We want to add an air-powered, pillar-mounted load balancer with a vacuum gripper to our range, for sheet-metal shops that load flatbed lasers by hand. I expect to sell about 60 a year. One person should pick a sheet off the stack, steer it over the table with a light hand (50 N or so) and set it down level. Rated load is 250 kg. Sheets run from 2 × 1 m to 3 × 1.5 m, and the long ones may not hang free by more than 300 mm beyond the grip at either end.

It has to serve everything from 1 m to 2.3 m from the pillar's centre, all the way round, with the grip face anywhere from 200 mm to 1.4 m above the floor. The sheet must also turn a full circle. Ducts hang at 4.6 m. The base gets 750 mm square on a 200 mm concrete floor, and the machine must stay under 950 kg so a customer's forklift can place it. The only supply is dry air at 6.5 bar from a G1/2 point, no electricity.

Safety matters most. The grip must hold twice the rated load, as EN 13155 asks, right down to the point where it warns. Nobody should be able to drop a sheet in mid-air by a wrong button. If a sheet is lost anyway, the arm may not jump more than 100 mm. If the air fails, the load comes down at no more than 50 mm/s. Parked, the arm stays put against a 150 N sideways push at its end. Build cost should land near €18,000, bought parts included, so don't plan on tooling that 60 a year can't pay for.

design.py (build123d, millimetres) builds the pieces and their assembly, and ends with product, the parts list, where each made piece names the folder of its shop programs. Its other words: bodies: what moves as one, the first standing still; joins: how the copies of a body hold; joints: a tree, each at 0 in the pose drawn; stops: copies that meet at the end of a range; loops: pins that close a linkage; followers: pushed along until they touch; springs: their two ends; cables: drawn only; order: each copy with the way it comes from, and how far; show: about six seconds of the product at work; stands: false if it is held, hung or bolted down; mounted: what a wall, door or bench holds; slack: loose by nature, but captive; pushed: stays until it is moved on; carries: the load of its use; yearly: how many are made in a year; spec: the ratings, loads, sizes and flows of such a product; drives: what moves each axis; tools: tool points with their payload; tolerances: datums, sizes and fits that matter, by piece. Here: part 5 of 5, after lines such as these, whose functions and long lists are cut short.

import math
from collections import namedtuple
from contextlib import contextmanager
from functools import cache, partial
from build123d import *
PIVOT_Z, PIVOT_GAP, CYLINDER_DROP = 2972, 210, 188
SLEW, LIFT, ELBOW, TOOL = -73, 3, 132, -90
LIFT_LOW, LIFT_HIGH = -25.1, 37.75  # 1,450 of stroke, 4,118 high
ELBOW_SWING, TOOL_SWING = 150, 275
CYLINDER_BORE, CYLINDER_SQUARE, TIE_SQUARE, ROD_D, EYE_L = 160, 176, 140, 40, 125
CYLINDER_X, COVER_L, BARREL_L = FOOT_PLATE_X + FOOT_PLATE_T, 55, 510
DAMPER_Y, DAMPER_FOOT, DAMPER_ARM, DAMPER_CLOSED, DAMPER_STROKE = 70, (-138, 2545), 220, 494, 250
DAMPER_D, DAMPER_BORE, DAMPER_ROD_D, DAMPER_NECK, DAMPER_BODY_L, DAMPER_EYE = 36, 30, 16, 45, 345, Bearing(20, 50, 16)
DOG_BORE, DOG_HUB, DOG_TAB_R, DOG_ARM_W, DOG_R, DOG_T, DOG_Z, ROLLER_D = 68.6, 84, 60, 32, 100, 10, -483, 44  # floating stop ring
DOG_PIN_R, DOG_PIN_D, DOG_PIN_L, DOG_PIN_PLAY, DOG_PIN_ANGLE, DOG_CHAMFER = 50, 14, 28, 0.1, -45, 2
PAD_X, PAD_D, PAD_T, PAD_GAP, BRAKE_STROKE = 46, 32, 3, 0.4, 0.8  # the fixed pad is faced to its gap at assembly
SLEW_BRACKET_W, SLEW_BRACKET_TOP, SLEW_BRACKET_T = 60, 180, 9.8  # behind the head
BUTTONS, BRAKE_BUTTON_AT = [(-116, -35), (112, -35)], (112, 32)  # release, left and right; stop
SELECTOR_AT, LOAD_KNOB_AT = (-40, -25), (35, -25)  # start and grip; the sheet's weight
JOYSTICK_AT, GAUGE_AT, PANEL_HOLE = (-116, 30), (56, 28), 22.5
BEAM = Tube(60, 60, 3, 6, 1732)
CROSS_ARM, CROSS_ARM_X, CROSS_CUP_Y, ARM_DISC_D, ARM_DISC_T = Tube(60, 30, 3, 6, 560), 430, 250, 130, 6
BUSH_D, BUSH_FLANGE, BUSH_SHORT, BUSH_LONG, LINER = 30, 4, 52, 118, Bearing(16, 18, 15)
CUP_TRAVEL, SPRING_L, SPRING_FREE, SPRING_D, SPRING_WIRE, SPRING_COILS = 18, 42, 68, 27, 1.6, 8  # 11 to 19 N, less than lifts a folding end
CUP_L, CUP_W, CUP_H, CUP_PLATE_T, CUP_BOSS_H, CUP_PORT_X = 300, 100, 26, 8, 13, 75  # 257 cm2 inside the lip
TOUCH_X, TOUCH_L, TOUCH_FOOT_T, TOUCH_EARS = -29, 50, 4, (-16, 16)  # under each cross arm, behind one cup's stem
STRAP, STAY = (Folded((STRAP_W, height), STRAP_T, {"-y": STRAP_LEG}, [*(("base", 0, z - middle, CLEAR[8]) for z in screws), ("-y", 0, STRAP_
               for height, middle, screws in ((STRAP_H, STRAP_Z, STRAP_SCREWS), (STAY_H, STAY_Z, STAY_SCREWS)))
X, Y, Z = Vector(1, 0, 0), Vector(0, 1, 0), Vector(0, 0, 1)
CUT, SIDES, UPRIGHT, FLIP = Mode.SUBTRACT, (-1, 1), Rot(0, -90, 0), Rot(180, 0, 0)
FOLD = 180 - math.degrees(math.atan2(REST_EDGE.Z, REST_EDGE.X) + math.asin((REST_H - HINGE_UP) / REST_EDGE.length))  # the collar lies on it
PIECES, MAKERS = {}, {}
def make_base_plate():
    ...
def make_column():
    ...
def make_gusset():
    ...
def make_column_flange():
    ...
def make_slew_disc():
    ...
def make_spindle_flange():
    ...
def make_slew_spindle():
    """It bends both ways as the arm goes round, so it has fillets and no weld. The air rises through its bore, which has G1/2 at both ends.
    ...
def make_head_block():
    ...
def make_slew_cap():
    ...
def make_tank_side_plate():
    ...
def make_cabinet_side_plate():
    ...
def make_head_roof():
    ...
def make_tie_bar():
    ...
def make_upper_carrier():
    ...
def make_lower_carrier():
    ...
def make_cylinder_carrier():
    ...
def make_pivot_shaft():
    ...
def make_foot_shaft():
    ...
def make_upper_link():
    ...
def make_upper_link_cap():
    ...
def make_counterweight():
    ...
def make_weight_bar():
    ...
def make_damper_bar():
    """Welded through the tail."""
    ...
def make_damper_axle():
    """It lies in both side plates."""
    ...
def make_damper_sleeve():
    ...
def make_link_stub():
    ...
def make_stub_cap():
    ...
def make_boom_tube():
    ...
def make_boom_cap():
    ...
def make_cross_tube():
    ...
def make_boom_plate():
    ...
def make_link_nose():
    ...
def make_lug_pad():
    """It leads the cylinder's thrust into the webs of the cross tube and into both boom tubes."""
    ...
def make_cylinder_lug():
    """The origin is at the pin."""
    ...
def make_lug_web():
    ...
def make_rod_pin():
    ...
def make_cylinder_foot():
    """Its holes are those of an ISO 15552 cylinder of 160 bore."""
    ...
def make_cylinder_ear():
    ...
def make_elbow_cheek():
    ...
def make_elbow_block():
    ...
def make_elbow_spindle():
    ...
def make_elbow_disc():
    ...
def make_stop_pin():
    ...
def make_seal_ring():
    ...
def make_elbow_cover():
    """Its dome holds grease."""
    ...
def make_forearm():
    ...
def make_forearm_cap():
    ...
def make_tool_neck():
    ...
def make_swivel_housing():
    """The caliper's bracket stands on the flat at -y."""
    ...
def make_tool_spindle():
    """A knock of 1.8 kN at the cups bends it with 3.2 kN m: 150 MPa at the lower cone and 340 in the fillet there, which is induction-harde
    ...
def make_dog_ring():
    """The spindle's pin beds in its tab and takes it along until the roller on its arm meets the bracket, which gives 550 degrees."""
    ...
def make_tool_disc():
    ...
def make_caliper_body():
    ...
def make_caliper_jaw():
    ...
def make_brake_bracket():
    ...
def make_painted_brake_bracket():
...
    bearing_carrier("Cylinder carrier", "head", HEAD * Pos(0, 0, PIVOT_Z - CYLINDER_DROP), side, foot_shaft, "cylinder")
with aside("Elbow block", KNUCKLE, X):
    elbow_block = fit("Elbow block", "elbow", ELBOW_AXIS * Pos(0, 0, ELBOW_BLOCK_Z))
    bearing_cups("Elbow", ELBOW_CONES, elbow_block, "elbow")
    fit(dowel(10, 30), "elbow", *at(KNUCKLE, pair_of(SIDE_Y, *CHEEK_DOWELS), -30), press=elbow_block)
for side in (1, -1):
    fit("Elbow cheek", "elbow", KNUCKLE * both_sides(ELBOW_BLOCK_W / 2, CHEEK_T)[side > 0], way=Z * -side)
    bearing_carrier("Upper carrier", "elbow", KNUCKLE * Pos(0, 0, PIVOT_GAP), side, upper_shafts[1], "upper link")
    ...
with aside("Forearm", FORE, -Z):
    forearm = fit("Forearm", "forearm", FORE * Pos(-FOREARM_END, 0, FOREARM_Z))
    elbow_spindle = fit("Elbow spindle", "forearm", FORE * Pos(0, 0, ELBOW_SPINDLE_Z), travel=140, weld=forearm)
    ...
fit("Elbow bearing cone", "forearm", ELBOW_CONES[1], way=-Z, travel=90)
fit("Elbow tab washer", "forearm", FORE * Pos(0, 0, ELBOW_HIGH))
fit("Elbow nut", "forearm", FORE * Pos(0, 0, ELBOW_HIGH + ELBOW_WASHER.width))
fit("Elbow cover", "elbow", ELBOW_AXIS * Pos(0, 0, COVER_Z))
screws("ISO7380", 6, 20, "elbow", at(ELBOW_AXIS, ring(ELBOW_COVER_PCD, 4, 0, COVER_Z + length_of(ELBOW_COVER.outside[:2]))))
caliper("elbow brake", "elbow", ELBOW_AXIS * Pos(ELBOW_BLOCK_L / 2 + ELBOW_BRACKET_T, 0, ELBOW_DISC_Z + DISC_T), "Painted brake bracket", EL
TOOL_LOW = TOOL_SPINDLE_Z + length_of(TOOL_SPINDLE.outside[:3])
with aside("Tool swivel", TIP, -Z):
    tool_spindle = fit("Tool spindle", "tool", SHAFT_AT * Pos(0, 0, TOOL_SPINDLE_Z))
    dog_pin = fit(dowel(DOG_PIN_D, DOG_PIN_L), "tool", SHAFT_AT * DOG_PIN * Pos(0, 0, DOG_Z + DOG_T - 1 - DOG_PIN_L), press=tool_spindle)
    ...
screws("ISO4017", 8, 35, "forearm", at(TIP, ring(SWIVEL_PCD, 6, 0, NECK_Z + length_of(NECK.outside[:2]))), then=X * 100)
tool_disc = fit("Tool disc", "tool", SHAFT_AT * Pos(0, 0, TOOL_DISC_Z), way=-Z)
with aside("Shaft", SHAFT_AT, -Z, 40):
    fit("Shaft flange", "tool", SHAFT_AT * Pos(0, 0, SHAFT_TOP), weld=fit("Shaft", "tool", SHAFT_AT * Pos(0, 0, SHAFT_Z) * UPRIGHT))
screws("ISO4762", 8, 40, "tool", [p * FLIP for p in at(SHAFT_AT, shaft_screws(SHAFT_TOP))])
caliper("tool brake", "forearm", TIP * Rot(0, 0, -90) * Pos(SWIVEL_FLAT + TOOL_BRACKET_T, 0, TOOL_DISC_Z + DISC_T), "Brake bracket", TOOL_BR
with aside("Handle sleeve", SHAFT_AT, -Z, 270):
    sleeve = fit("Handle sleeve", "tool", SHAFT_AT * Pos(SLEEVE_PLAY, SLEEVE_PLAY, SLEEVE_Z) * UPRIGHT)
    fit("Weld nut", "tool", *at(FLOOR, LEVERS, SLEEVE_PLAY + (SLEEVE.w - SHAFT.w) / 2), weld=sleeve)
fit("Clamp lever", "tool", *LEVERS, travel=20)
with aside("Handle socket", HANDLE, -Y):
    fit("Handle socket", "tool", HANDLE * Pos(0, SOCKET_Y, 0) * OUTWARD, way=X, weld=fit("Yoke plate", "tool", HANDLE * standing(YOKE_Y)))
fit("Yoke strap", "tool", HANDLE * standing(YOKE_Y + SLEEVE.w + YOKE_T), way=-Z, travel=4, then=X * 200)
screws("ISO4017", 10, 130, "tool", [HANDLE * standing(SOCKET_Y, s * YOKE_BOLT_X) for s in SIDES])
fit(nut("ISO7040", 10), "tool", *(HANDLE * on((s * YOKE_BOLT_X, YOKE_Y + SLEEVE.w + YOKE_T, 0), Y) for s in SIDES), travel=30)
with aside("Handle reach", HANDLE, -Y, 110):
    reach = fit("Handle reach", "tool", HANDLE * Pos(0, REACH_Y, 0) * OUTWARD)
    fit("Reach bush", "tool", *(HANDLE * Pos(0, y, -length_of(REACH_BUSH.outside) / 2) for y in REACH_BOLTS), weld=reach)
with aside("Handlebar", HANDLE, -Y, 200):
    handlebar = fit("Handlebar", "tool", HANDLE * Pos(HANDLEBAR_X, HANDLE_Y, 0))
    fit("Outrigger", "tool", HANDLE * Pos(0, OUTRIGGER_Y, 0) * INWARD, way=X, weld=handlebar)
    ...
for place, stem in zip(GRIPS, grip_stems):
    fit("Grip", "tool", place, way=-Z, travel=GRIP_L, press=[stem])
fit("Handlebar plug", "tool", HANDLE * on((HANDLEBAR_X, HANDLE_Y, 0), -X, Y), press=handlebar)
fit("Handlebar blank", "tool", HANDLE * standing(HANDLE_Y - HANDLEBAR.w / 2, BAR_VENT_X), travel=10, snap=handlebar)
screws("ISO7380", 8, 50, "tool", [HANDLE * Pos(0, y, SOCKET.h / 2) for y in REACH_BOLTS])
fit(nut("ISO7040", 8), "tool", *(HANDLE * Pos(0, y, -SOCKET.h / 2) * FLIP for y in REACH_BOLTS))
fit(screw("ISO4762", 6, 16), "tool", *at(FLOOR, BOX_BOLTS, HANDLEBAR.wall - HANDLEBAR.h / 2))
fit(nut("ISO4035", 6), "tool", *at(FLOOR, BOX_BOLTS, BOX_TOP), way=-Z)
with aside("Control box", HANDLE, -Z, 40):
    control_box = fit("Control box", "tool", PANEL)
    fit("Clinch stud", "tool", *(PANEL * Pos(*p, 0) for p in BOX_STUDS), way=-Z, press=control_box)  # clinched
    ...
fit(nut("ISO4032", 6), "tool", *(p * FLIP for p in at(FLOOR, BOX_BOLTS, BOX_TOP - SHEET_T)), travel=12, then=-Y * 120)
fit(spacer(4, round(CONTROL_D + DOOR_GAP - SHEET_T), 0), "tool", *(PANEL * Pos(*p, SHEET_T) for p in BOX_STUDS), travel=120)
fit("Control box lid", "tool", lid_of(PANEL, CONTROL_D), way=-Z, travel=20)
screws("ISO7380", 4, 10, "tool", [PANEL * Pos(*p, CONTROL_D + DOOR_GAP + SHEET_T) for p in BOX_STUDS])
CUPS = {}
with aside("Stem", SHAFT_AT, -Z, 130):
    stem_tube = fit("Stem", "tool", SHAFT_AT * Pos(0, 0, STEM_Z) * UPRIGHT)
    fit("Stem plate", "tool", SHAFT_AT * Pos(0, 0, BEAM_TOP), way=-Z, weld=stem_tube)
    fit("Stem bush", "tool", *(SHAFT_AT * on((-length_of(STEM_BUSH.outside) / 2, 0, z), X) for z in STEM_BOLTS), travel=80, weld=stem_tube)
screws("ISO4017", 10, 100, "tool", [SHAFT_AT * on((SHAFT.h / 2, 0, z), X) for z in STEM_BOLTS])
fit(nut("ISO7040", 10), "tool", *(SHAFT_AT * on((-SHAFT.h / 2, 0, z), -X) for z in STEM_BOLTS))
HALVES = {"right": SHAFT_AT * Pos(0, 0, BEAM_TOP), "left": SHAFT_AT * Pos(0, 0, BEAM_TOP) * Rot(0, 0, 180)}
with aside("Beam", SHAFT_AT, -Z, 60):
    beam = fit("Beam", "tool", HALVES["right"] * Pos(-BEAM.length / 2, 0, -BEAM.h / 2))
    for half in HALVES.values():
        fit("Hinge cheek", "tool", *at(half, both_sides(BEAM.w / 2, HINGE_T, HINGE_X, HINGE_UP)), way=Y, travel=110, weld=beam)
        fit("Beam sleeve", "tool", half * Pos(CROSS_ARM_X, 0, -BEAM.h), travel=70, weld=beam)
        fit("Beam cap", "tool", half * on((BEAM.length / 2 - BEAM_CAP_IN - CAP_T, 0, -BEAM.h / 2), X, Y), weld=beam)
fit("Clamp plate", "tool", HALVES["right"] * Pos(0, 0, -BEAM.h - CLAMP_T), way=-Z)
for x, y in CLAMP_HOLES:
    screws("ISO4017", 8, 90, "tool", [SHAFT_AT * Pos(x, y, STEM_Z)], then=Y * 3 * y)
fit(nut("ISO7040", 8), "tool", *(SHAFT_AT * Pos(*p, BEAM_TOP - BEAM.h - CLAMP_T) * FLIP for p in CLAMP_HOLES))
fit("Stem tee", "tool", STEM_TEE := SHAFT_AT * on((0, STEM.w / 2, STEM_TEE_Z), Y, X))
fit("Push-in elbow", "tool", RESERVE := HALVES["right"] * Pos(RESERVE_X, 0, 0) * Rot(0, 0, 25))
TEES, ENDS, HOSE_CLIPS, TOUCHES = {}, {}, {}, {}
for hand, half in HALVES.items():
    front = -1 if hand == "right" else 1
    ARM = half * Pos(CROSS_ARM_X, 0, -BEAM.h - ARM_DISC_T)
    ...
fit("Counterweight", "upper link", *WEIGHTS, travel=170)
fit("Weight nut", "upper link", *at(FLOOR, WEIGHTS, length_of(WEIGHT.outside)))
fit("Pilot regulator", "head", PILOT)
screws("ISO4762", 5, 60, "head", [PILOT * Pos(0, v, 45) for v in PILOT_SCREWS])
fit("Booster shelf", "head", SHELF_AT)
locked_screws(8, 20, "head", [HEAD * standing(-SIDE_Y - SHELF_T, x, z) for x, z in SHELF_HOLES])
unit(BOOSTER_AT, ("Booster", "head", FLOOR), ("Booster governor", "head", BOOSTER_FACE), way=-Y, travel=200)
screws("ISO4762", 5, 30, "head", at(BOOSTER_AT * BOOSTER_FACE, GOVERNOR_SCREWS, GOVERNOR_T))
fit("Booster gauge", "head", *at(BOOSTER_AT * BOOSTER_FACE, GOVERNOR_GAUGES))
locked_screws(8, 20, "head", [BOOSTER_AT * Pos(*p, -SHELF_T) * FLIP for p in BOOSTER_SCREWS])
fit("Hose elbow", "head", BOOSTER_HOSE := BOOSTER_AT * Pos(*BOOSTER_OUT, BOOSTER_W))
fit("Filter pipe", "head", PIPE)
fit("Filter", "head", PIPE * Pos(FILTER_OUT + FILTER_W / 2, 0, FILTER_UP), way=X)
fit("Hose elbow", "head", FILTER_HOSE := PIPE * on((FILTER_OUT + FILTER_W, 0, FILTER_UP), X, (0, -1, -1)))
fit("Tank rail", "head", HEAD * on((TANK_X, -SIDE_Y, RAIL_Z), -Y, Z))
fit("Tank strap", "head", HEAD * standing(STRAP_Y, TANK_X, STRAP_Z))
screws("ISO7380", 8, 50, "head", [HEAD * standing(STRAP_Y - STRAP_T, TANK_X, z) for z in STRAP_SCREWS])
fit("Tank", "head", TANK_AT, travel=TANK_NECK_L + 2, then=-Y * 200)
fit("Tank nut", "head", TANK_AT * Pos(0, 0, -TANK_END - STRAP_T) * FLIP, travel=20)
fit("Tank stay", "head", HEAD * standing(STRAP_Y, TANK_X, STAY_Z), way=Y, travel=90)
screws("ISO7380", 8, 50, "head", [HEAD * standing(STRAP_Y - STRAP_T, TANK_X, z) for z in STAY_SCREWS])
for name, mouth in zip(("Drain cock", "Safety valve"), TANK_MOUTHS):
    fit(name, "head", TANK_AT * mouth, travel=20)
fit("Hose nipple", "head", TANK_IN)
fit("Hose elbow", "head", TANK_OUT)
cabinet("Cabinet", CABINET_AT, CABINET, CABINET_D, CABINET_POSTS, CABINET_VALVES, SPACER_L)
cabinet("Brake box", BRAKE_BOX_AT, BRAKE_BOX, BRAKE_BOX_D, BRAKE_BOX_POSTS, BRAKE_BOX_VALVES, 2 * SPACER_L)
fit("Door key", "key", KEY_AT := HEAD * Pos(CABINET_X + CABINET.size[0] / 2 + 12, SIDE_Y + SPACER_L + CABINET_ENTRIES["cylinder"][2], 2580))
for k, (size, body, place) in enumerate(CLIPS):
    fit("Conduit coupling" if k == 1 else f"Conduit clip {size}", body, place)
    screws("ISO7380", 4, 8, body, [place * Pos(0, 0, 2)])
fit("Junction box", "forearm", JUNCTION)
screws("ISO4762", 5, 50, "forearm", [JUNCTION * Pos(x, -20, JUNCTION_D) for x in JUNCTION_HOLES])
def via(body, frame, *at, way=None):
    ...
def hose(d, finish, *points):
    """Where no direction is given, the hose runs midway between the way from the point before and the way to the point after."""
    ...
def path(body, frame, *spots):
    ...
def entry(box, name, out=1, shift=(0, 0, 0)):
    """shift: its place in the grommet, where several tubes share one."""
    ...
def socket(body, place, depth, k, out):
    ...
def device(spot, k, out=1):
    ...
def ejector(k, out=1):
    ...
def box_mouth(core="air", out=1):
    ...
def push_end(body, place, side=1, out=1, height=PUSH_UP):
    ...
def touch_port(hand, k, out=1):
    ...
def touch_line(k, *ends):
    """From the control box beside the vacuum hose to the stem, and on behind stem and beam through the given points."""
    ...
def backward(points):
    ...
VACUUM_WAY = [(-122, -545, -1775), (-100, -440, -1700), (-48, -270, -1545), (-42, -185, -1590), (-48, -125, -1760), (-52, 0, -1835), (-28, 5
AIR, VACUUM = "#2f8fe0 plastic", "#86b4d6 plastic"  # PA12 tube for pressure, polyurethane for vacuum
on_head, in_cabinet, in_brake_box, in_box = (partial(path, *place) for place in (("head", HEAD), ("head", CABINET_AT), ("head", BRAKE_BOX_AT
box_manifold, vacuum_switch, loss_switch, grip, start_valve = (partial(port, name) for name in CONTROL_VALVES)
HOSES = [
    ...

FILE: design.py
    hose(4, AIR, box_manifold("lever"), *in_box((124, -52, 73)), device(JOYSTICK_AT, INLET, -1)),
    hose(4, AIR, device(JOYSTICK_AT, OUTLET), *in_box((124, 46, 65)), box_mouth("up", -1)),
    hose(4, AIR, device(JOYSTICK_AT, SECOND_OUTLET), *in_box((125, 41, 67)), box_mouth("down", -1)),
    hose(4, AIR, box_manifold("buttons"), *in_box((124, -60, 94), (127, -31, 87)), device(BUTTONS[0], INLET, -1)),
    hose(4, AIR, device(BUTTONS[0], OUTLET), *in_box((6, -41, 63)), device(BUTTONS[1], INLET, -1)),
    hose(4, AIR, device(BUTTONS[1], OUTLET), box_mouth("two-hand", -1)),
    # Grip, and release through both touch valves
    hose(8, AIR, box_mouth("air"), *in_box((123, -69, 37), (139, 41, 12)), grip("in", -1)),
    hose(4, AIR, device(SELECTOR_AT, OUTLET), *in_box((77, 43, 54)), grip("set", -1)),
    hose(6, AIR, grip("ejector"), *in_box((-7, 48, 40)), ejector(DRIVE, -1)),
    hose(4, AIR, grip("vent"), *in_box((-3, -5, 83)), ejector(VENT, -1)),
    hose(4, AIR, box_mouth("release"), *in_box((96, 20, 70)), *touch_line(0, (-48, 44, -1841), (-5, 46, -1850), (24, 42, -1905), (26, 41, -1990), (16, 66, -2036), (-30, 63, -2074), (-130, 56, -2076), (-220, 35, -2078), (-320, 39, -2090), (-362, 36, -2126), (-410, -60, -2149), (-424, -140, -2153)), touch_port("left", 0, -1)),
    hose(4, AIR, touch_port("left", 1), *path("tool", SHAFT_AT, (-434, -130, -2159), (-400, -30, -2160), (-335, 30, -2125), (-260, 34, -2096), (-150, 33, -2094), (150, 33, -2094), (260, 34, -2096), (335, 30, -2125), (400, 30, -2160), (434, 130, -2159)), touch_port("right", 1, -1)),
    hose(4, AIR, touch_port("right", 0), *backward(touch_line(1, (-51, 49, -1837), (-3, 51, -1845), (29, 45, -1902), (32, 41, -1990), (40, 66, -2036), (85, 63, -2070), (140, 52, -2074), (220, 35, -2078), (320, 42, -2092), (360, 58, -2126), (402, 75, -2148), (424, 140, -2153))), *in_box((84, 20, 75)), grip("reset", -1)),
    # Vacuum watch, and the load signal
    hose(4, AIR, grip("switch"), *in_box((-5, -6, 57), (0, -54, 54)), vacuum_switch("in", -1)),
    hose(4, AIR, vacuum_switch("through"), loss_switch("in", -1)),
    hose(4, AIR, loss_switch("through"), *in_box((-54, -37, 76)), box_mouth("grip", -1)),
    hose(4, AIR, box_mouth("alarm"), *in_box((82, 4, 53)), vacuum_switch("alarm", -1)),
    hose(4, AIR, ejector(SENSE), *in_box((61, 63, 95)), vacuum_switch("sense", -1)),
    hose(4, AIR, vacuum_switch("gauge"), *in_box((-70, 3, 66)), device(GAUGE_AT, INLET, -1)),
    hose(4, AIR, vacuum_switch("loss"), loss_switch("sense", -1)),
    hose(4, AIR, vacuum_switch("whistle"), socket("tool", WHISTLE, WHISTLE_L, INLET, -1)),
    hose(4, AIR, loss_switch("out"), *in_box((-45, -37, 60)), device(LOAD_KNOB_AT, INLET, -1)),
    hose(4, AIR, device(LOAD_KNOB_AT, OUTLET), *in_box((63, 32, 77)), box_mouth("load", -1)),
    # Vacuum: from the ejector round the stem to its tee, and on to the reserve in the beam
    hose(8, VACUUM, via("tool", EJECTOR, *EJECTOR_PORT, way=-X), *path("tool", SHAFT_AT, *VACUUM_WAY), via("tool", STEM_TEE * TEE_SOCKETS[0], 0, 0, 0, way=-Z)),
    hose(8, VACUUM, via("tool", STEM_TEE * TEE_SOCKETS[1], 0, 0, 0, way=Z), *path("tool", SHAFT_AT, (-20, 76, -1925), (-69, 73, -1945), (-98, 38, -2005)), push_end("tool", RESERVE, 1, -1)),
    # The cord of the cabinet's key
    hose(2, "#c9a06a plastic", entry("cabinet", "cylinder"), via("head", KEY_AT, 0, 0, 255, way=-Z), via("key", KEY_AT, 0, 0, 0, way=-Z)),
]
for hand, (top, bottom) in TEES.items():
    side, half, end = (1 if hand == "right" else -1), HALVES[hand], ENDS[f"{hand} end"]["cup"]
    cups = [(name, c) for name, c in CUPS.items() if c["on"] == "tool"][1 - side:3 - side]
    HOSES += [hose(8, VACUUM, push_end("tool", STEM_TEE, side), via("tool", half, 200, side * 42, 30 + 25 * side), push_end("tool", top, -1, -1)),
              # The loop behind the hinge lets the end unfold
              hose(8, VACUUM, push_end("tool", top), via("tool", half, 520, side * 40, 15), via("tool", HOSE_CLIPS[hand], 0, 0, HOSE_CLIP_UP, way=X),
                   *path("tool", half, (720, side * 70, -45), (835, side * 105, -30), (850, side * 70, 12), (780, side * 20, 17)), *path(f"{hand} end", half, (745, -side * 55, 40), (680, -side * 75, 125)),
                   push_end(next(n for n, c in CUPS.items() if c is end), end["port"], 1, -1, CUP_VALVE_UP)),
              *(hose(8, "#d9dde0 plastic", push_end("tool", bottom, s), push_end(name, c["port"], 1, -1)) for s, (name, c) in zip(SIDES, cups))]

def hinge(name, parent, body, frame, axis=Z, **more):
    return {"name": name, "type": "hinge", "on": parent, "moves": body, "at": point(frame, 0, 0, 0), "axis": direction(frame, axis), **more}


def slide(name, parent, body, frame, axis=Z, **more):
    return {**hinge(name, parent, body, frame, axis, **more), "type": "slide"}


if __name__ == "__main__":
    assembly = Compound(children=[
        PLACES["Base plate"][0] * make_base_plate(),  # Base plate-1
        PLACES["Column"][0] * make_column(),  # Column-1
        *[place * make_gusset() for place in PLACES["Gusset"]],  # Gusset
        PLACES["Column flange"][0] * make_column_flange(),  # Column flange-1
        *[place * MAKERS["Anchor stud"]() for place in PLACES["Anchor stud"]],  # Anchor stud
        *[place * MAKERS["Washer M16"]() for place in PLACES["Washer M16"]],  # Washer M16
        *[place * MAKERS["Nut M16"]() for place in PLACES["Nut M16"]],  # Nut M16
        PLACES["Slew disc"][0] * make_slew_disc(),  # Slew disc-1
        PLACES["Slew spindle"][0] * make_slew_spindle(),  # Slew spindle-1
        PLACES["Spindle flange"][0] * make_spindle_flange(),  # Spindle flange-1
        *[place * MAKERS["Cap screw M12x55"]() for place in PLACES["Cap screw M12x55"]],  # Cap screw M12x55
        PLACES["Drop elbow"][0] * make_drop_elbow(),  # Drop elbow-1
        PLACES["Slew seal"][0] * MAKERS["Slew seal"](),  # Slew seal-1
        *[place * MAKERS["Slew bearing cone"]() for place in PLACES["Slew bearing cone"]],  # Slew bearing cone
        PLACES["Main cock"][0] * make_main_cock(),  # Main cock-1
        PLACES["Inlet elbow"][0] * MAKERS["Inlet elbow"](),  # Inlet elbow-1
        *[place * MAKERS["Cap screw M16x90"]() for place in PLACES["Cap screw M16x90"]],  # Cap screw M16x90
        *[place * MAKERS["Thin nut M16"]() for place in PLACES["Thin nut M16"]],  # Thin nut M16
        *[place * MAKERS["Bolt M10x50"]() for place in PLACES["Bolt M10x50"]],  # Bolt M10x50
        PLACES["Head block"][0] * make_head_block(),  # Head block-1
        *[place * MAKERS["Slew bearing cup"]() for place in PLACES["Slew bearing cup"]],  # Slew bearing cup
        *[place * MAKERS["Dowel 16x40"]() for place in PLACES["Dowel 16x40"]],  # Dowel 16x40
        PLACES["Slew tab washer"][0] * MAKERS["Slew tab washer"](),  # Slew tab washer-1
        PLACES["Slew nut"][0] * MAKERS["Slew nut"](),  # Slew nut-1
        PLACES["Union stem"][0] * make_union_stem(),  # Union stem-1
        PLACES["Union body"][0] * make_union_body(),  # Union body-1
        PLACES["Slew cap"][0] * make_slew_cap(),  # Slew cap-1
        *[place * MAKERS["Button screw M6x20"]() for place in PLACES["Button screw M6x20"]],  # Button screw M6x20
        PLACES["Union bush"][0] * MAKERS["Union bush"](),  # Union bush-1
        *[place * make_hose_nipple() for place in PLACES["Hose nipple"]],  # Hose nipple
        PLACES["Brake spacer"][0] * make_brake_spacer(),  # Brake spacer-1
        *[place * MAKERS["Cap screw M8x85"]() for place in PLACES["Cap screw M8x85"]],  # Cap screw M8x85
        *[place * make_caliper_body() for place in PLACES["Caliper body"]],  # Caliper body
        *[place * make_caliper_jaw() for place in PLACES["Caliper jaw"]],  # Caliper jaw
        *[place * make_brake_pad() for place in PLACES["Brake pad"]],  # Brake pad
        *[place * MAKERS["Sunk screw M8x45"]() for place in PLACES["Sunk screw M8x45"]],  # Sunk screw M8x45
        PLACES["Floating bracket"][0] * make_floating_bracket(),  # Floating bracket-1
        *[place * MAKERS["Sunk screw M10x30"]() for place in PLACES["Sunk screw M10x30"]],  # Sunk screw M10x30
        *[place * make_guide_screw() for place in PLACES["Guide screw"]],  # Guide screw
        *[place * make_brake_cylinder() for place in PLACES["Brake cylinder"]],  # Brake cylinder
        *[place * make_brake_piston() for place in PLACES["Brake piston"]],  # Brake piston
        *[place * MAKERS["Cap screw M6x70"]() for place in PLACES["Cap screw M6x70"]],  # Cap screw M6x70
        PLACES["Cabinet side plate"][0] * make_cabinet_side_plate(),  # Cabinet side plate-1
        *[place * MAKERS["Painted bolt M16x40"]() for place in PLACES["Painted bolt M16x40"]],  # Painted bolt M16x40
        *[place * make_tie_bar() for place in PLACES["Tie bar"]],  # Tie bar
        PLACES["Head roof"][0] * make_head_roof(),  # Head roof-1
        *[place * MAKERS["Painted sunk screw M12x40"]() for place in PLACES["Painted sunk screw M12x40"]],  # Painted sunk screw M12x40
        *[place * MAKERS["Painted bolt M12x40"]() for place in PLACES["Painted bolt M12x40"]],  # Painted bolt M12x40
        PLACES["Damper axle"][0] * make_damper_axle(),  # Damper axle-1
        *[place * make_damper_body() for place in PLACES["Damper body"]],  # Damper body
        *[place * make_damper_rod() for place in PLACES["Damper rod"]],  # Damper rod
        *[place * make_damper_sleeve() for place in PLACES["Damper sleeve"]],  # Damper sleeve
        PLACES["Upper link"][0] * make_upper_link(),  # Upper link-1
        *[place * make_upper_link_cap() for place in PLACES["Upper link cap"]],  # Upper link cap
        *[place * make_pivot_shaft() for place in PLACES["Pivot shaft"]],  # Pivot shaft
        PLACES["Weight bar"][0] * make_weight_bar(),  # Weight bar-1
        PLACES["Damper bar"][0] * make_damper_bar(),  # Damper bar-1
        PLACES["Link stub"][0] * make_link_stub(),  # Link stub-1
        *[place * make_stub_cap() for place in PLACES["Stub cap"]],  # Stub cap
        *[place * make_boom_tube() for place in PLACES["Boom tube"]],  # Boom tube
        *[place * make_boom_cap() for place in PLACES["Boom cap"]],  # Boom cap
        *[place * make_cross_tube() for place in PLACES["Cross tube"]],  # Cross tube
        PLACES["Lug pad"][0] * make_lug_pad(),  # Lug pad-1
        *[place * make_cylinder_lug() for place in PLACES["Cylinder lug"]],  # Cylinder lug
        PLACES["Lug web"][0] * make_lug_web(),  # Lug web-1
        PLACES["Boom plate"][0] * make_boom_plate(),  # Boom plate-1
        PLACES["Link nose"][0] * make_link_nose(),  # Link nose-1
        PLACES["Rear cover"][0] * make_rear_cover(),  # Rear cover-1
        PLACES["Barrel"][0] * make_barrel(),  # Barrel-1
        PLACES["Front cover"][0] * make_front_cover(),  # Front cover-1
        *[place * MAKERS["Cover seal"]() for place in PLACES["Cover seal"]],  # Cover seal
        *[place * make_tie_rod() for place in PLACES["Tie rod"]],  # Tie rod
        PLACES["Rod bush"][0] * MAKERS["Rod bush"](),  # Rod bush-1
        PLACES["Rod wiper"][0] * MAKERS["Rod wiper"](),  # Rod wiper-1
        PLACES["Partition seal"][0] * MAKERS["Partition seal"](),  # Partition seal-1
        PLACES["Piston rod"][0] * make_piston_rod(),  # Piston rod-1
        *[place * make_piston() for place in PLACES["Piston"]],  # Piston
        *[place * MAKERS["Piston seal"]() for place in PLACES["Piston seal"]],  # Piston seal
        *[place * MAKERS["Wear band"]() for place in PLACES["Wear band"]],  # Wear band
        PLACES["Rod nut"][0] * MAKERS["Rod nut"](),  # Rod nut-1
        PLACES["Rod eye"][0] * make_rod_eye(),  # Rod eye-1
        PLACES["Rod eye ball"][0] * make_rod_eye_ball(),  # Rod eye ball-1
        PLACES["Silencer"][0] * make_silencer(),  # Silencer-1
        PLACES["Descent valve"][0] * make_descent_valve(),  # Descent valve-1
        PLACES["Cylinder foot"][0] * make_cylinder_foot(),  # Cylinder foot-1
        *[place * make_cylinder_ear() for place in PLACES["Cylinder ear"]],  # Cylinder ear
        PLACES["Foot shaft"][0] * make_foot_shaft(),  # Foot shaft-1
        *[place * MAKERS["Locking washer M16"]() for place in PLACES["Locking washer M16"]],  # Locking washer M16
        *[place * MAKERS["Cap screw M16x40"]() for place in PLACES["Cap screw M16x40"]],  # Cap screw M16x40
        PLACES["Rod pin"][0] * make_rod_pin(),  # Rod pin-1
        PLACES["Circlip"][0] * MAKERS["Circlip"](),  # Circlip-1
        *[place * MAKERS["Damper circlip"]() for place in PLACES["Damper circlip"]],  # Damper circlip
        PLACES["Tank side plate"][0] * make_tank_side_plate(),  # Tank side plate-1
        *[place * MAKERS["Pivot grease ring"]() for place in PLACES["Pivot grease ring"]],  # Pivot grease ring
        *[place * make_upper_carrier() for place in PLACES["Upper carrier"]],  # Upper carrier
        *[place * MAKERS["Pivot shim"]() for place in PLACES["Pivot shim"]],  # Pivot shim
        *[place * MAKERS["Pivot bearing inner"]() for place in PLACES["Pivot bearing inner"]],  # Pivot bearing inner
        *[place * MAKERS["Pivot bearing outer"]() for place in PLACES["Pivot bearing outer"]],  # Pivot bearing outer
        *[place * make_grease_nipple() for place in PLACES["Grease nipple"]],  # Grease nipple
        *[place * MAKERS["Pivot seal"]() for place in PLACES["Pivot seal"]],  # Pivot seal
        *[place * MAKERS["Button screw M6x25"]() for place in PLACES["Button screw M6x25"]],  # Button screw M6x25
        *[place * make_lower_carrier() for place in PLACES["Lower carrier"]],  # Lower carrier
        *[place * MAKERS["Set screw M6x6"]() for place in PLACES["Set screw M6x6"]],  # Set screw M6x6
        *[place * MAKERS["Foot grease ring"]() for place in PLACES["Foot grease ring"]],  # Foot grease ring
        *[place * make_cylinder_carrier() for place in PLACES["Cylinder carrier"]],  # Cylinder carrier
        *[place * MAKERS["Foot shim"]() for place in PLACES["Foot shim"]],  # Foot shim
        *[place * MAKERS["Foot bearing inner"]() for place in PLACES["Foot bearing inner"]],  # Foot bearing inner
        *[place * MAKERS["Foot bearing outer"]() for place in PLACES["Foot bearing outer"]],  # Foot bearing outer
        *[place * MAKERS["Foot seal"]() for place in PLACES["Foot seal"]],  # Foot seal
        *[place * make_long_grease_nipple() for place in PLACES["Long grease nipple"]],  # Long grease nipple
        PLACES["Elbow block"][0] * make_elbow_block(),  # Elbow block-1
        *[place * MAKERS["Elbow bearing cup"]() for place in PLACES["Elbow bearing cup"]],  # Elbow bearing cup
        *[place * MAKERS["Dowel 10x30"]() for place in PLACES["Dowel 10x30"]],  # Dowel 10x30
        *[place * make_elbow_cheek() for place in PLACES["Elbow cheek"]],  # Elbow cheek
        *[place * MAKERS["Painted bolt M12x35"]() for place in PLACES["Painted bolt M12x35"]],  # Painted bolt M12x35
        PLACES["Forearm"][0] * make_forearm(),  # Forearm-1
        PLACES["Elbow spindle"][0] * make_elbow_spindle(),  # Elbow spindle-1
        PLACES["Tool neck"][0] * make_tool_neck(),  # Tool neck-1
        *[place * make_forearm_cap() for place in PLACES["Forearm cap"]],  # Forearm cap
        *[place * MAKERS["Dowel 10x20"]() for place in PLACES["Dowel 10x20"]],  # Dowel 10x20
        PLACES["Elbow disc"][0] * make_elbow_disc(),  # Elbow disc-1
        *[place * make_stop_pin() for place in PLACES["Stop pin"]],  # Stop pin
        *[place * MAKERS["Elbow buffer"]() for place in PLACES["Elbow buffer"]],  # Elbow buffer
        *[place * MAKERS["Bolt M10x45"]() for place in PLACES["Bolt M10x45"]],  # Bolt M10x45
        *[place * MAKERS["Washer M10"]() for place in PLACES["Washer M10"]],  # Washer M10
        *[place * MAKERS["Lock nut M10"]() for place in PLACES["Lock nut M10"]],  # Lock nut M10
        *[place * MAKERS["Locking washer M10"]() for place in PLACES["Locking washer M10"]],  # Locking washer M10
        *[place * MAKERS["Cap screw M10x20"]() for place in PLACES["Cap screw M10x20"]],  # Cap screw M10x20
        PLACES["Seal ring"][0] * make_seal_ring(),  # Seal ring-1
        PLACES["Elbow seal"][0] * MAKERS["Elbow seal"](),  # Elbow seal-1
        *[place * MAKERS["Elbow bearing cone"]() for place in PLACES["Elbow bearing cone"]],  # Elbow bearing cone
        PLACES["Elbow tab washer"][0] * MAKERS["Elbow tab washer"](),  # Elbow tab washer-1
        PLACES["Elbow nut"][0] * MAKERS["Elbow nut"](),  # Elbow nut-1
        PLACES["Elbow cover"][0] * make_elbow_cover(),  # Elbow cover-1
        PLACES["Painted brake bracket"][0] * make_painted_brake_bracket(),  # Painted brake bracket-1
        PLACES["Tool spindle"][0] * make_tool_spindle(),  # Tool spindle-1
        PLACES["Dowel 14x28"][0] * MAKERS["Dowel 14x28"](),  # Dowel 14x28-1
        PLACES["Dog ring"][0] * make_dog_ring(),  # Dog ring-1
        PLACES["Tool buffer"][0] * MAKERS["Tool buffer"](),  # Tool buffer-1
        PLACES["Tool seal"][0] * MAKERS["Tool seal"](),  # Tool seal-1
        PLACES["Tool main bearing cone"][0] * MAKERS["Tool main bearing cone"](),  # Tool main bearing cone-1
        PLACES["Swivel housing"][0] * make_swivel_housing(),  # Swivel housing-1
        PLACES["Tool main bearing cup"][0] * MAKERS["Tool main bearing cup"](),  # Tool main bearing cup-1
        PLACES["Tool bearing cup"][0] * MAKERS["Tool bearing cup"](),  # Tool bearing cup-1
        PLACES["Tool bearing cone"][0] * MAKERS["Tool bearing cone"](),  # Tool bearing cone-1
        PLACES["Tool tab washer"][0] * MAKERS["Tool tab washer"](),  # Tool tab washer-1
        PLACES["Tool nut"][0] * MAKERS["Tool nut"](),  # Tool nut-1
        *[place * MAKERS["Bolt M8x35"]() for place in PLACES["Bolt M8x35"]],  # Bolt M8x35
        PLACES["Tool disc"][0] * make_tool_disc(),  # Tool disc-1
        PLACES["Shaft"][0] * make_shaft(),  # Shaft-1
        PLACES["Shaft flange"][0] * make_shaft_flange(),  # Shaft flange-1
        *[place * MAKERS["Cap screw M8x40"]() for place in PLACES["Cap screw M8x40"]],  # Cap screw M8x40
        PLACES["Brake bracket"][0] * make_brake_bracket(),  # Brake bracket-1
        *[place * MAKERS["Sunk screw M10x35"]() for place in PLACES["Sunk screw M10x35"]],  # Sunk screw M10x35
        PLACES["Handle sleeve"][0] * make_handle_sleeve(),  # Handle sleeve-1
        *[place * make_weld_nut() for place in PLACES["Weld nut"]],  # Weld nut
        *[place * make_clamp_lever() for place in PLACES["Clamp lever"]],  # Clamp lever
        PLACES["Yoke plate"][0] * make_yoke_plate(),  # Yoke plate-1
        PLACES["Handle socket"][0] * make_handle_socket(),  # Handle socket-1
        PLACES["Yoke strap"][0] * make_yoke_strap(),  # Yoke strap-1
        *[place * MAKERS["Bolt M10x130"]() for place in PLACES["Bolt M10x130"]],  # Bolt M10x130
        PLACES["Handle reach"][0] * make_handle_reach(),  # Handle reach-1
        *[place * make_reach_bush() for place in PLACES["Reach bush"]],  # Reach bush
        PLACES["Handlebar"][0] * make_handlebar(),  # Handlebar-1
        PLACES["Outrigger"][0] * make_outrigger(),  # Outrigger-1
        PLACES["Grip block"][0] * make_grip_block(),  # Grip block-1
        *[place * make_grip_block_cap() for place in PLACES["Grip block cap"]],  # Grip block cap
        PLACES["Long grip stem"][0] * make_long_grip_stem(),  # Long grip stem-1
        PLACES["Short grip stem"][0] * make_short_grip_stem(),  # Short grip stem-1
        *[place * make_grip() for place in PLACES["Grip"]],  # Grip
        PLACES["Handlebar plug"][0] * MAKERS["Handlebar plug"](),  # Handlebar plug-1
        PLACES["Handlebar blank"][0] * MAKERS["Handlebar blank"](),  # Handlebar blank-1
        *[place * MAKERS["Button screw M8x50"]() for place in PLACES["Button screw M8x50"]],  # Button screw M8x50
        *[place * MAKERS["Lock nut M8"]() for place in PLACES["Lock nut M8"]],  # Lock nut M8
        *[place * MAKERS["Cap screw M6x16"]() for place in PLACES["Cap screw M6x16"]],  # Cap screw M6x16
        *[place * MAKERS["Thin nut M6"]() for place in PLACES["Thin nut M6"]],  # Thin nut M6
        PLACES["Control box"][0] * make_control_box(),  # Control box-1
        *[place * MAKERS["Clinch stud"]() for place in PLACES["Clinch stud"]],  # Clinch stud
        *[place * MAKERS["Small grommet"]() for place in PLACES["Small grommet"]],  # Small grommet
        *[place * MAKERS["Large grommet"]() for place in PLACES["Large grommet"]],  # Large grommet
        PLACES["Ejector"][0] * make_ejector(),  # Ejector-1
        *[place * MAKERS["Ring nut"]() for place in PLACES["Ring nut"]],  # Ring nut
        PLACES["Whistle"][0] * make_whistle(),  # Whistle-1
        *[place * MAKERS["Panel blank"]() for place in PLACES["Panel blank"]],  # Panel blank
        PLACES["Handle manifold"][0] * MAKERS["Handle manifold"](),  # Handle manifold-1
        *[place * MAKERS["Button screw M5x16"]() for place in PLACES["Button screw M5x16"]],  # Button screw M5x16
        *[place * MAKERS["Lock nut M5"]() for place in PLACES["Lock nut M5"]],  # Lock nut M5
        PLACES["Vacuum switch"][0] * MAKERS["Vacuum switch"](),  # Vacuum switch-1
        PLACES["Loss switch"][0] * MAKERS["Loss switch"](),  # Loss switch-1
        PLACES["Grip valve"][0] * MAKERS["Grip valve"](),  # Grip valve-1
        PLACES["Start valve"][0] * MAKERS["Start valve"](),  # Start valve-1
        *[place * MAKERS["Push button"]() for place in PLACES["Push button"]],  # Push button
        PLACES["Brake button"][0] * MAKERS["Brake button"](),  # Brake button-1
        PLACES["Selector switch"][0] * MAKERS["Selector switch"](),  # Selector switch-1
        PLACES["Loaded regulator"][0] * MAKERS["Loaded regulator"](),  # Loaded regulator-1
        PLACES["Lift lever"][0] * make_lift_lever(),  # Lift lever-1
        *[place * make_gauge() for place in PLACES["Gauge"]],  # Gauge
        *[place * make_gauge_dial() for place in PLACES["Gauge dial"]],  # Gauge dial
        *[place * make_gauge_needle() for place in PLACES["Gauge needle"]],  # Gauge needle
        *[place * MAKERS["Nut M6"]() for place in PLACES["Nut M6"]],  # Nut M6
        *[place * MAKERS["Spacer M4x105"]() for place in PLACES["Spacer M4x105"]],  # Spacer M4x105
        PLACES["Control box lid"][0] * make_control_box_lid(),  # Control box lid-1
        *[place * MAKERS["Button screw M4x10"]() for place in PLACES["Button screw M4x10"]],  # Button screw M4x10
        PLACES["Stem"][0] * make_stem(),  # Stem-1
        PLACES["Stem plate"][0] * make_stem_plate(),  # Stem plate-1
        *[place * make_stem_bush() for place in PLACES["Stem bush"]],  # Stem bush
        *[place * MAKERS["Bolt M10x100"]() for place in PLACES["Bolt M10x100"]],  # Bolt M10x100
        PLACES["Beam"][0] * make_beam(),  # Beam-1
        *[place * make_hinge_cheek() for place in PLACES["Hinge cheek"]],  # Hinge cheek
        *[place * make_beam_sleeve() for place in PLACES["Beam sleeve"]],  # Beam sleeve
        *[place * make_beam_cap() for place in PLACES["Beam cap"]],  # Beam cap
        PLACES["Clamp plate"][0] * make_clamp_plate(),  # Clamp plate-1
        *[place * MAKERS["Bolt M8x90"]() for place in PLACES["Bolt M8x90"]],  # Bolt M8x90
        PLACES["Stem tee"][0] * make_stem_tee(),  # Stem tee-1
        *[place * make_push_in_elbow() for place in PLACES["Push-in elbow"]],  # Push-in elbow
        *[place * make_cross_arm() for place in PLACES["Cross arm"]],  # Cross arm
        *[place * make_cross_arm_sleeve() for place in PLACES["Cross arm sleeve"]],  # Cross arm sleeve
        *[place * make_cross_arm_disc() for place in PLACES["Cross arm disc"]],  # Cross arm disc
        *[place * make_plunger_lug() for place in PLACES["Plunger lug"]],  # Plunger lug
        *[place * make_touch_valve() for place in PLACES["Touch valve"]],  # Touch valve
        *[place * make_touch_plunger() for place in PLACES["Touch plunger"]],  # Touch plunger
        *[place * make_short_guide_bush() for place in PLACES["Short guide bush"]],  # Short guide bush
        *[place * MAKERS["Bush circlip"]() for place in PLACES["Bush circlip"]],  # Bush circlip
        *[place * MAKERS["Stem liner"]() for place in PLACES["Stem liner"]],  # Stem liner
        *[place * make_cup_plate() for place in PLACES["Cup plate"]],  # Cup plate
        *[place * make_cup_seal() for place in PLACES["Cup seal"]],  # Cup seal
        *[place * make_short_cup_stem() for place in PLACES["Short cup stem"]],  # Short cup stem
        *[place * make_cup_spring() for place in PLACES["Cup spring"]],  # Cup spring
        *[place * make_stem_collar() for place in PLACES["Stem collar"]],  # Stem collar
        *[place * MAKERS["Set screw M12x16"]() for place in PLACES["Set screw M12x16"]],  # Set screw M12x16
        *[place * make_index_plunger() for place in PLACES["Index plunger"]],  # Index plunger
        *[place * MAKERS["Cross arm plug"]() for place in PLACES["Cross arm plug"]],  # Cross arm plug
        *[place * make_hollow_bolt() for place in PLACES["Hollow bolt"]],  # Hollow bolt
        *[place * MAKERS["Washer M20"]() for place in PLACES["Washer M20"]],  # Washer M20
        *[place * MAKERS["Lock nut M20"]() for place in PLACES["Lock nut M20"]],  # Lock nut M20
        *[place * make_push_in_tee() for place in PLACES["Push-in tee"]],  # Push-in tee
        *[place * make_end_rest() for place in PLACES["End rest"]],  # End rest
        *[place * make_hose_clip() for place in PLACES["Hose clip"]],  # Hose clip
        *[place * make_beam_end() for place in PLACES["Beam end"]],  # Beam end
        *[place * make_hinge_knuckle() for place in PLACES["Hinge knuckle"]],  # Hinge knuckle
        *[place * make_hinge_barrel() for place in PLACES["Hinge barrel"]],  # Hinge barrel
        *[place * make_long_guide_bush() for place in PLACES["Long guide bush"]],  # Long guide bush
        *[place * make_cup_valve() for place in PLACES["Cup valve"]],  # Cup valve
        *[place * make_cup_valve_handle() for place in PLACES["Cup valve handle"]],  # Cup valve handle
        *[place * make_long_cup_stem() for place in PLACES["Long cup stem"]],  # Long cup stem
        *[place * MAKERS["End plug"]() for place in PLACES["End plug"]],  # End plug
        *[place * MAKERS["Cap screw M12x90"]() for place in PLACES["Cap screw M12x90"]],  # Cap screw M12x90
        *[place * MAKERS["Lock nut M12"]() for place in PLACES["Lock nut M12"]],  # Lock nut M12
        *[place * make_counterweight() for place in PLACES["Counterweight"]],  # Counterweight
        *[place * MAKERS["Weight nut"]() for place in PLACES["Weight nut"]],  # Weight nut
        PLACES["Pilot regulator"][0] * make_pilot_regulator(),  # Pilot regulator-1
        *[place * MAKERS["Cap screw M5x60"]() for place in PLACES["Cap screw M5x60"]],  # Cap screw M5x60
        PLACES["Booster shelf"][0] * make_booster_shelf(),  # Booster shelf-1
        *[place * MAKERS["Locking washer M8"]() for place in PLACES["Locking washer M8"]],  # Locking washer M8
        *[place * MAKERS["Cap screw M8x20"]() for place in PLACES["Cap screw M8x20"]],  # Cap screw M8x20
        PLACES["Booster"][0] * make_booster(),  # Booster-1
        PLACES["Booster governor"][0] * make_booster_governor(),  # Booster governor-1
        *[place * MAKERS["Cap screw M5x30"]() for place in PLACES["Cap screw M5x30"]],  # Cap screw M5x30
        *[place * make_booster_gauge() for place in PLACES["Booster gauge"]],  # Booster gauge
        *[place * MAKERS["Hose elbow"]() for place in PLACES["Hose elbow"]],  # Hose elbow
        PLACES["Filter pipe"][0] * make_filter_pipe(),  # Filter pipe-1
        PLACES["Filter"][0] * make_filter(),  # Filter-1
        PLACES["Tank rail"][0] * make_tank_rail(),  # Tank rail-1
        PLACES["Tank strap"][0] * make_tank_strap(),  # Tank strap-1
        PLACES["Tank"][0] * make_tank(),  # Tank-1
        PLACES["Tank nut"][0] * make_tank_nut(),  # Tank nut-1
        PLACES["Tank stay"][0] * make_tank_stay(),  # Tank stay-1
        PLACES["Drain cock"][0] * make_drain_cock(),  # Drain cock-1
        PLACES["Safety valve"][0] * make_safety_valve(),  # Safety valve-1
        *[place * MAKERS["Spacer M8x20"]() for place in PLACES["Spacer M8x20"]],  # Spacer M8x20
        PLACES["Cabinet"][0] * make_cabinet(),  # Cabinet-1
        PLACES["Cabinet plate"][0] * make_cabinet_plate(),  # Cabinet plate-1
        *[place * MAKERS["Spacer M8x132"]() for place in PLACES["Spacer M8x132"]],  # Spacer M8x132
        PLACES["Supply block"][0] * MAKERS["Supply block"](),  # Supply block-1
        *[place * MAKERS["Cap screw M5x12"]() for place in PLACES["Cap screw M5x12"]],  # Cap screw M5x12
        PLACES["Empty regulator"][0] * MAKERS["Empty regulator"](),  # Empty regulator-1
        PLACES["Trim relay"][0] * MAKERS["Trim relay"](),  # Trim relay-1
        PLACES["Volume booster"][0] * MAKERS["Volume booster"](),  # Volume booster-1
        PLACES["Blocking valve"][0] * MAKERS["Blocking valve"](),  # Blocking valve-1
        PLACES["Selector valve"][0] * MAKERS["Selector valve"](),  # Selector valve-1
        PLACES["Release valve"][0] * MAKERS["Release valve"](),  # Release valve-1
        PLACES["Lowering valve"][0] * MAKERS["Lowering valve"](),  # Lowering valve-1
        PLACES["Load valve"][0] * MAKERS["Load valve"](),  # Load valve-1
        PLACES["Load memory"][0] * MAKERS["Load memory"](),  # Load memory-1
        PLACES["Down valve"][0] * MAKERS["Down valve"](),  # Down valve-1
        PLACES["Cabinet door"][0] * make_cabinet_door(),  # Cabinet door-1
        *[place * make_door_lock() for place in PLACES["Door lock"]],  # Door lock
        *[place * MAKERS["Button screw M8x12"]() for place in PLACES["Button screw M8x12"]],  # Button screw M8x12
        *[place * MAKERS["Spacer M8x40"]() for place in PLACES["Spacer M8x40"]],  # Spacer M8x40
        PLACES["Brake box"][0] * make_brake_box(),  # Brake box-1
        PLACES["Brake box plate"][0] * make_brake_box_plate(),  # Brake box plate-1
        *[place * MAKERS["Spacer M8x127"]() for place in PLACES["Spacer M8x127"]],  # Spacer M8x127
        PLACES["Air manifold"][0] * MAKERS["Air manifold"](),  # Air manifold-1
        PLACES["Brake valve"][0] * MAKERS["Brake valve"](),  # Brake valve-1
        PLACES["Supply switch"][0] * MAKERS["Supply switch"](),  # Supply switch-1
        PLACES["Mains valve"][0] * MAKERS["Mains valve"](),  # Mains valve-1
        PLACES["Dump valve"][0] * MAKERS["Dump valve"](),  # Dump valve-1
        PLACES["Brake box door"][0] * make_brake_box_door(),  # Brake box door-1
        PLACES["Vent cock"][0] * make_vent_cock(),  # Vent cock-1
        PLACES["Door key"][0] * make_door_key(),  # Door key-1
        PLACES["Conduit clip 16"][0] * MAKERS["Conduit clip 16"](),  # Conduit clip 16-1
        *[place * MAKERS["Button screw M4x8"]() for place in PLACES["Button screw M4x8"]],  # Button screw M4x8
        PLACES["Conduit coupling"][0] * MAKERS["Conduit coupling"](),  # Conduit coupling-1
        *[place * MAKERS["Conduit clip 26"]() for place in PLACES["Conduit clip 26"]],  # Conduit clip 26
        PLACES["Junction box"][0] * make_junction_box(),  # Junction box-1
        *[place * MAKERS["Cap screw M5x50"]() for place in PLACES["Cap screw M5x50"]],  # Cap screw M5x50
    ])

LIFT_RANGE = [round(LIFT_LOW - LIFT, 2), round(LIFT_HIGH - LIFT, 2)]
ELBOW_RANGE = [-ELBOW_SWING - ELBOW, ELBOW_SWING - ELBOW]
TOOL_RANGE = [-TOOL_SWING - DOG_PIN_ANGLE, TOOL_SWING - DOG_PIN_ANGLE]
OPEN, CLEAR_OF_COLUMN = round(FOLD, 2), {"elbow": -60}  # the beam is swung away from the column before its ends are unfolded
BRAKE_NEWTONS, BRAKE_TRAVEL = 2800, {name: BRAKE_STROKE + PAD_GAP * (name == "slew brake") for name in CALIPERS}  # the springs hold 440 N m at the slew, 170 N at full reach
LIFT_BAR, TANK_BAR = 9, 10
LIFT_AREA, LIFT_LEVER = math.pi * (2 * CYLINDER_BORE ** 2 - ROD_D ** 2) / 4, CYLINDER_DROP * STRUT.X / STRUT.length
LIFT_TORQUE = round(LIFT_BAR / 10 * LIFT_AREA * LIFT_LEVER / 1000)
product = {
    "name": "Pneumatic column balancer with vacuum beam",
    "yearly": 60,
    "pieces": PIECES,
    "bodies": BODIES,
    "joins": JOINS,
    # Dowelled pieces are bolted up before they are coated, drilled and reamed under size through both, and marked as a set; the outer piece is then reamed to H7 in the same holes.
    "tolerances": {"together": [["Head block", "Tank side plate"], ["Head block", "Cabinet side plate"], ["Elbow block", "Elbow cheek"], ["Elbow spindle", "Elbow disc"]]},
    "joints": [
        hinge("slew", "column", "head", Pos(0, 0, SLEW_LOW)),
        hinge("lift", "head", "lower link", LOWER, -Y, range=LIFT_RANGE),
        hinge("upper pivot", "head", "upper link", UPPER, -Y),
        hinge("elbow pivot", "lower link", "elbow", KNUCKLE, -Y),
        hinge("cylinder pivot", "head", "cylinder", STRUT_AT, -Y),
        slide("stroke", "cylinder", "rod", BARREL * Pos(0, 0, FRONT_X + COVER_L)),
        *(hinge(case, "head", case, DAMPER_AT * Pos(0, side * DAMPER_Y, 0), Y) for side, (case, _) in DAMPERS.items()),
        *(slide(ram, case, ram, DAMPER_AT * Pos(0, side * DAMPER_Y, DAMPER_NECK + DAMPER_BODY_L)) for side, (case, ram) in DAMPERS.items()),
        hinge("elbow", "elbow", "forearm", ELBOW_AXIS, range=ELBOW_RANGE),
        hinge("tool", "forearm", "tool", TIP * Pos(0, 0, TOOL_LOW), range=TOOL_RANGE),
        hinge("dog ring", "forearm", "dog ring", TIP * Pos(0, 0, DOG_Z)),
        *(hinge(body, "tool", body, end["hinge"], Y, range=[0, OPEN], holds_by="hand", after=CLEAR_OF_COLUMN) for body, end in ENDS.items()),
        *(slide(name, c["on"], name, c["cup"], range=[0, CUP_TRAVEL], after={**CLEAR_OF_COLUMN, c["on"]: OPEN} if c["on"] in ENDS else {}) for name, c in CUPS.items()),
        *(slide(name, "tool", name, t["place"] * Pos(0, 0, TOUCH_L), -Z, range=[-1, CUP_TRAVEL + 1]) for name, t in TOUCHES.items()),
        {**hinge("key", "head", "key", KEY_AT), "type": "ball", "slack": True},
        slide("slew caliper", "head", "slew caliper", SLEW_CALIPER * Pos(-SLEW_BRACKET_T / 2, 0, SPACER_MIDDLE), range=[0, PAD_GAP]),
        *(slide(name, body, name, frame * Pos(PAD_X, 0, BRAKE_Z), -Z, range=[0, BRAKE_TRAVEL[name]], after={body: PAD_GAP} if body == "slew caliper" else {})
          for name, (body, frame, *_) in CALIPERS.items()),
    ],
    "loops": [{"between": ["upper link", "elbow"], "at": point(KNUCKLE, 0, 0, PIVOT_GAP), "axis": direction(HEAD, Y)},
              {"between": ["rod", "lower link"], "at": point(PIN, 0, 0, 0), "axis": direction(HEAD, Y), "type": "ball"},
              *({"between": [ram, "upper link"], "at": point(UPPER, -DAMPER_ARM, side * DAMPER_Y, 0), "axis": direction(HEAD, Y)} for side, (_, ram) in DAMPERS.items())],

    "followers": [{"joint": "dog ring", "between": ["Dog ring-1", dog_pin[0]], "pushed": True},
                  *({"joint": name, "between": [t["plunger"], CUPS[t["cup"]]["plate"]], "toward": -1} for name, t in TOUCHES.items())],
    "stops": [
        *({"joint": "lift", "at": value, "between": pair} for value, pair in zip(LIFT_RANGE, (["Piston-1", "Rear cover-1"], ["Piston-2", "Front cover-1"]))),
        *({"joint": "elbow", "at": value, "between": [stop, "Caliper jaw-2"]} for value, stop in zip(ELBOW_RANGE, elbow_buffers)),
        *({"joint": "tool", "at": value, "between": [tool_buffer, "Brake bracket-1"]} for value in TOOL_RANGE),
        *({"joint": body, "at": 0, "between": [end["cup"]["collar"], end["rest"]]} for body, end in ENDS.items()),
        *({"joint": body, "at": OPEN, "between": [end["tube"], beam[0]]} for body, end in ENDS.items()),
        *({"joint": name, "at": value, "between": [c[part], c["bush"]]} for name, c in CUPS.items() for value, part in ((0, "collar"), (CUP_TRAVEL, "stem"))),
        *({"joint": name, "at": 0, "between": [piston, case]} for name, (_, _, case, piston, _) in CALIPERS.items()),
        *({"joint": name, "at": BRAKE_TRAVEL[name], "between": [CALIPERS[name][4], disc]} for name, disc in zip(CALIPERS, slew_disc + elbow_disc + tool_disc)),
        *({"joint": "slew caliper", "at": value, "between": pair} for value, pair in ((0, ["Floating bracket-1", "Guide screw-1"]), (PAD_GAP, ["Brake pad-1", *slew_disc]))),
    ],
    "springs": [{"copy": c["spring"], "from": [name, point(c["cup"], 0, 0, 0)], "to": [c["on"], point(c["cup"], 0, 0, SPRING_L)]} for name, c in CUPS.items()],
    # The two pistons' 35 kN at 9 bar act on a lever of 188 mm: 523 N a bar at the tool. The operator swings slew, elbow and tool by hand; their brakes are drawn released.
    "drives": [{"joint": "lift", "by": ["Barrel-1", "Piston rod-1"], "rated": LIFT_TORQUE, "peak": round(LIFT_TORQUE * TANK_BAR / LIFT_BAR), "speed": 16},
               *({"joint": name, "by": [case, piston], "rated": BRAKE_NEWTONS, "peak": BRAKE_NEWTONS, "speed": 10} for name, (_, _, case, piston, _) in CALIPERS.items())],
    "tools": [{"on": beam[0], "at": point(HALVES["right"], 0, 0, CUP_FACE - CUP_H - BEAM.h - ARM_DISC_T - BUSH_SHORT - SPRING_L), "payload_kg": 250}],
    # There are no electrics. Air at 6.5 bar comes by the main cock, the floor hose, the spindle's bore and the union to the filter and the booster.
    # 10 bar: booster, tank, supply block, volume booster, blocking valve, descent valve, lift cylinder. The trim relay pilots the volume booster with the sum of
    # the empty balance (3.1 bar), the load signal (4.7 bar at 250 kg) and the lift lever's 1.2 bar up or down. The booster's throttles keep the loaded arm to about 0.4 m/s both ways.
    # The descent valve shuts if its tube bursts; the dampers catch the arm if a sheet is lost.
    # 6 bar, from the tank's side, so that ejector and whistle go on when the supply fails: grip valve, brake valve, supply switch.
    # Ready: the supply switch gives it while the mains are over 5 bar and the tank is over 8.2. It holds the lowering valve shut and feeds the stop button.
    # Run: the selector, turned left, sets the start valve behind the stop button. Run frees the three brakes, opens the blocking valve and feeds lever and release buttons.
    # Stop: the latching button vents the run line. The brakes set, the cylinder is shut tight, lever and buttons are dead, and the grip stays. Only a new start gives run again.
    # Supply lost, or the main cock locked off: ready and run fall, the whistle sounds, and the lowering valve lets the arm down at 33 mm/s and empties the cylinder.
    # The dump valve empties the tank, at once or, while a sheet is gripped, when ejector and whistle have used it down to 2.5 bar.
    # Grip: the selector, turned right, sets the grip valve, which drives the ejector; -0.8 bar goes to the reserve in the beam, the hollow bolts and six cups.
    # Load: from -0.65 bar the loss switch passes the grip valve's air to the knob. Only while the lever is held up does the load valve fill the load memory, at 1 bar a second
    # and no higher than the knob; turning the knob down lowers it. The lever's full down takes the whole signal off through the selector valve, for as long as it is held.
    # A vacuum weaker than -0.65 bar sounds the whistle; at -0.5 the signal is vented and the sheet comes down, before four cups let it go at -0.24.
    # Release: both buttons act as full down. Below 2.5 bar in the cylinder the release valve clears the load memory, and its signal goes on through the two touch valves,
    # which open only when the sheet lies on something. It resets the grip valve, whose other outlet keeps the cups vented until the next grip.
    "cables": HOSES,
    "order": STEPS[0],
    "show": [{"move": CLEAR_OF_COLUMN, "seconds": 0.8},
             {"move": {"right end": OPEN, "left end": OPEN, "tool": 60}, "seconds": 1},
             {"move": {"lift": -24}, "seconds": 1},
             {"move": {"lift": 20}, "seconds": 1.2},
             {"move": {"slew": 100, "elbow": -170, "tool": -90}, "seconds": 1.8},
             {"move": {"lift": -8}, "seconds": 0.9}],
    "carries": [{"on": [c["seal"] for c in CUPS.values() if c["on"] == "tool"], "newtons": 2450}],
    "stands": False,
    "mounted": [*base, *anchors],
    "spec": {"grams": 834000,
             # The flows through the hollow bolts are 0.8 bar below the atmosphere, not above it
             "flows": [{"of": "air", "bar": 6.5, "in": point(AIR_INLET, FERRULE_OUT - 15, 0, FERRULE_UP), "out": point(UNION_HOSE, 0, 0, NIPPLE_L / 2), "bore": 8},
                       {"of": "air", "bar": TANK_BAR, "in": point(LIFT_PORT, 0, 0, DESCENT_L / 2), "out": point(BARREL, 0, CYLINDER_BORE / 3, PISTON_X + PISTON_PITCH - 30), "bore": 5},
                       *({"of": "air", "bar": 0.8, "in": point(bottom, 0, 0, -15), "out": point(top, 0, 0, -15), "bore": 5} for top, bottom in TEES.values())]},
}
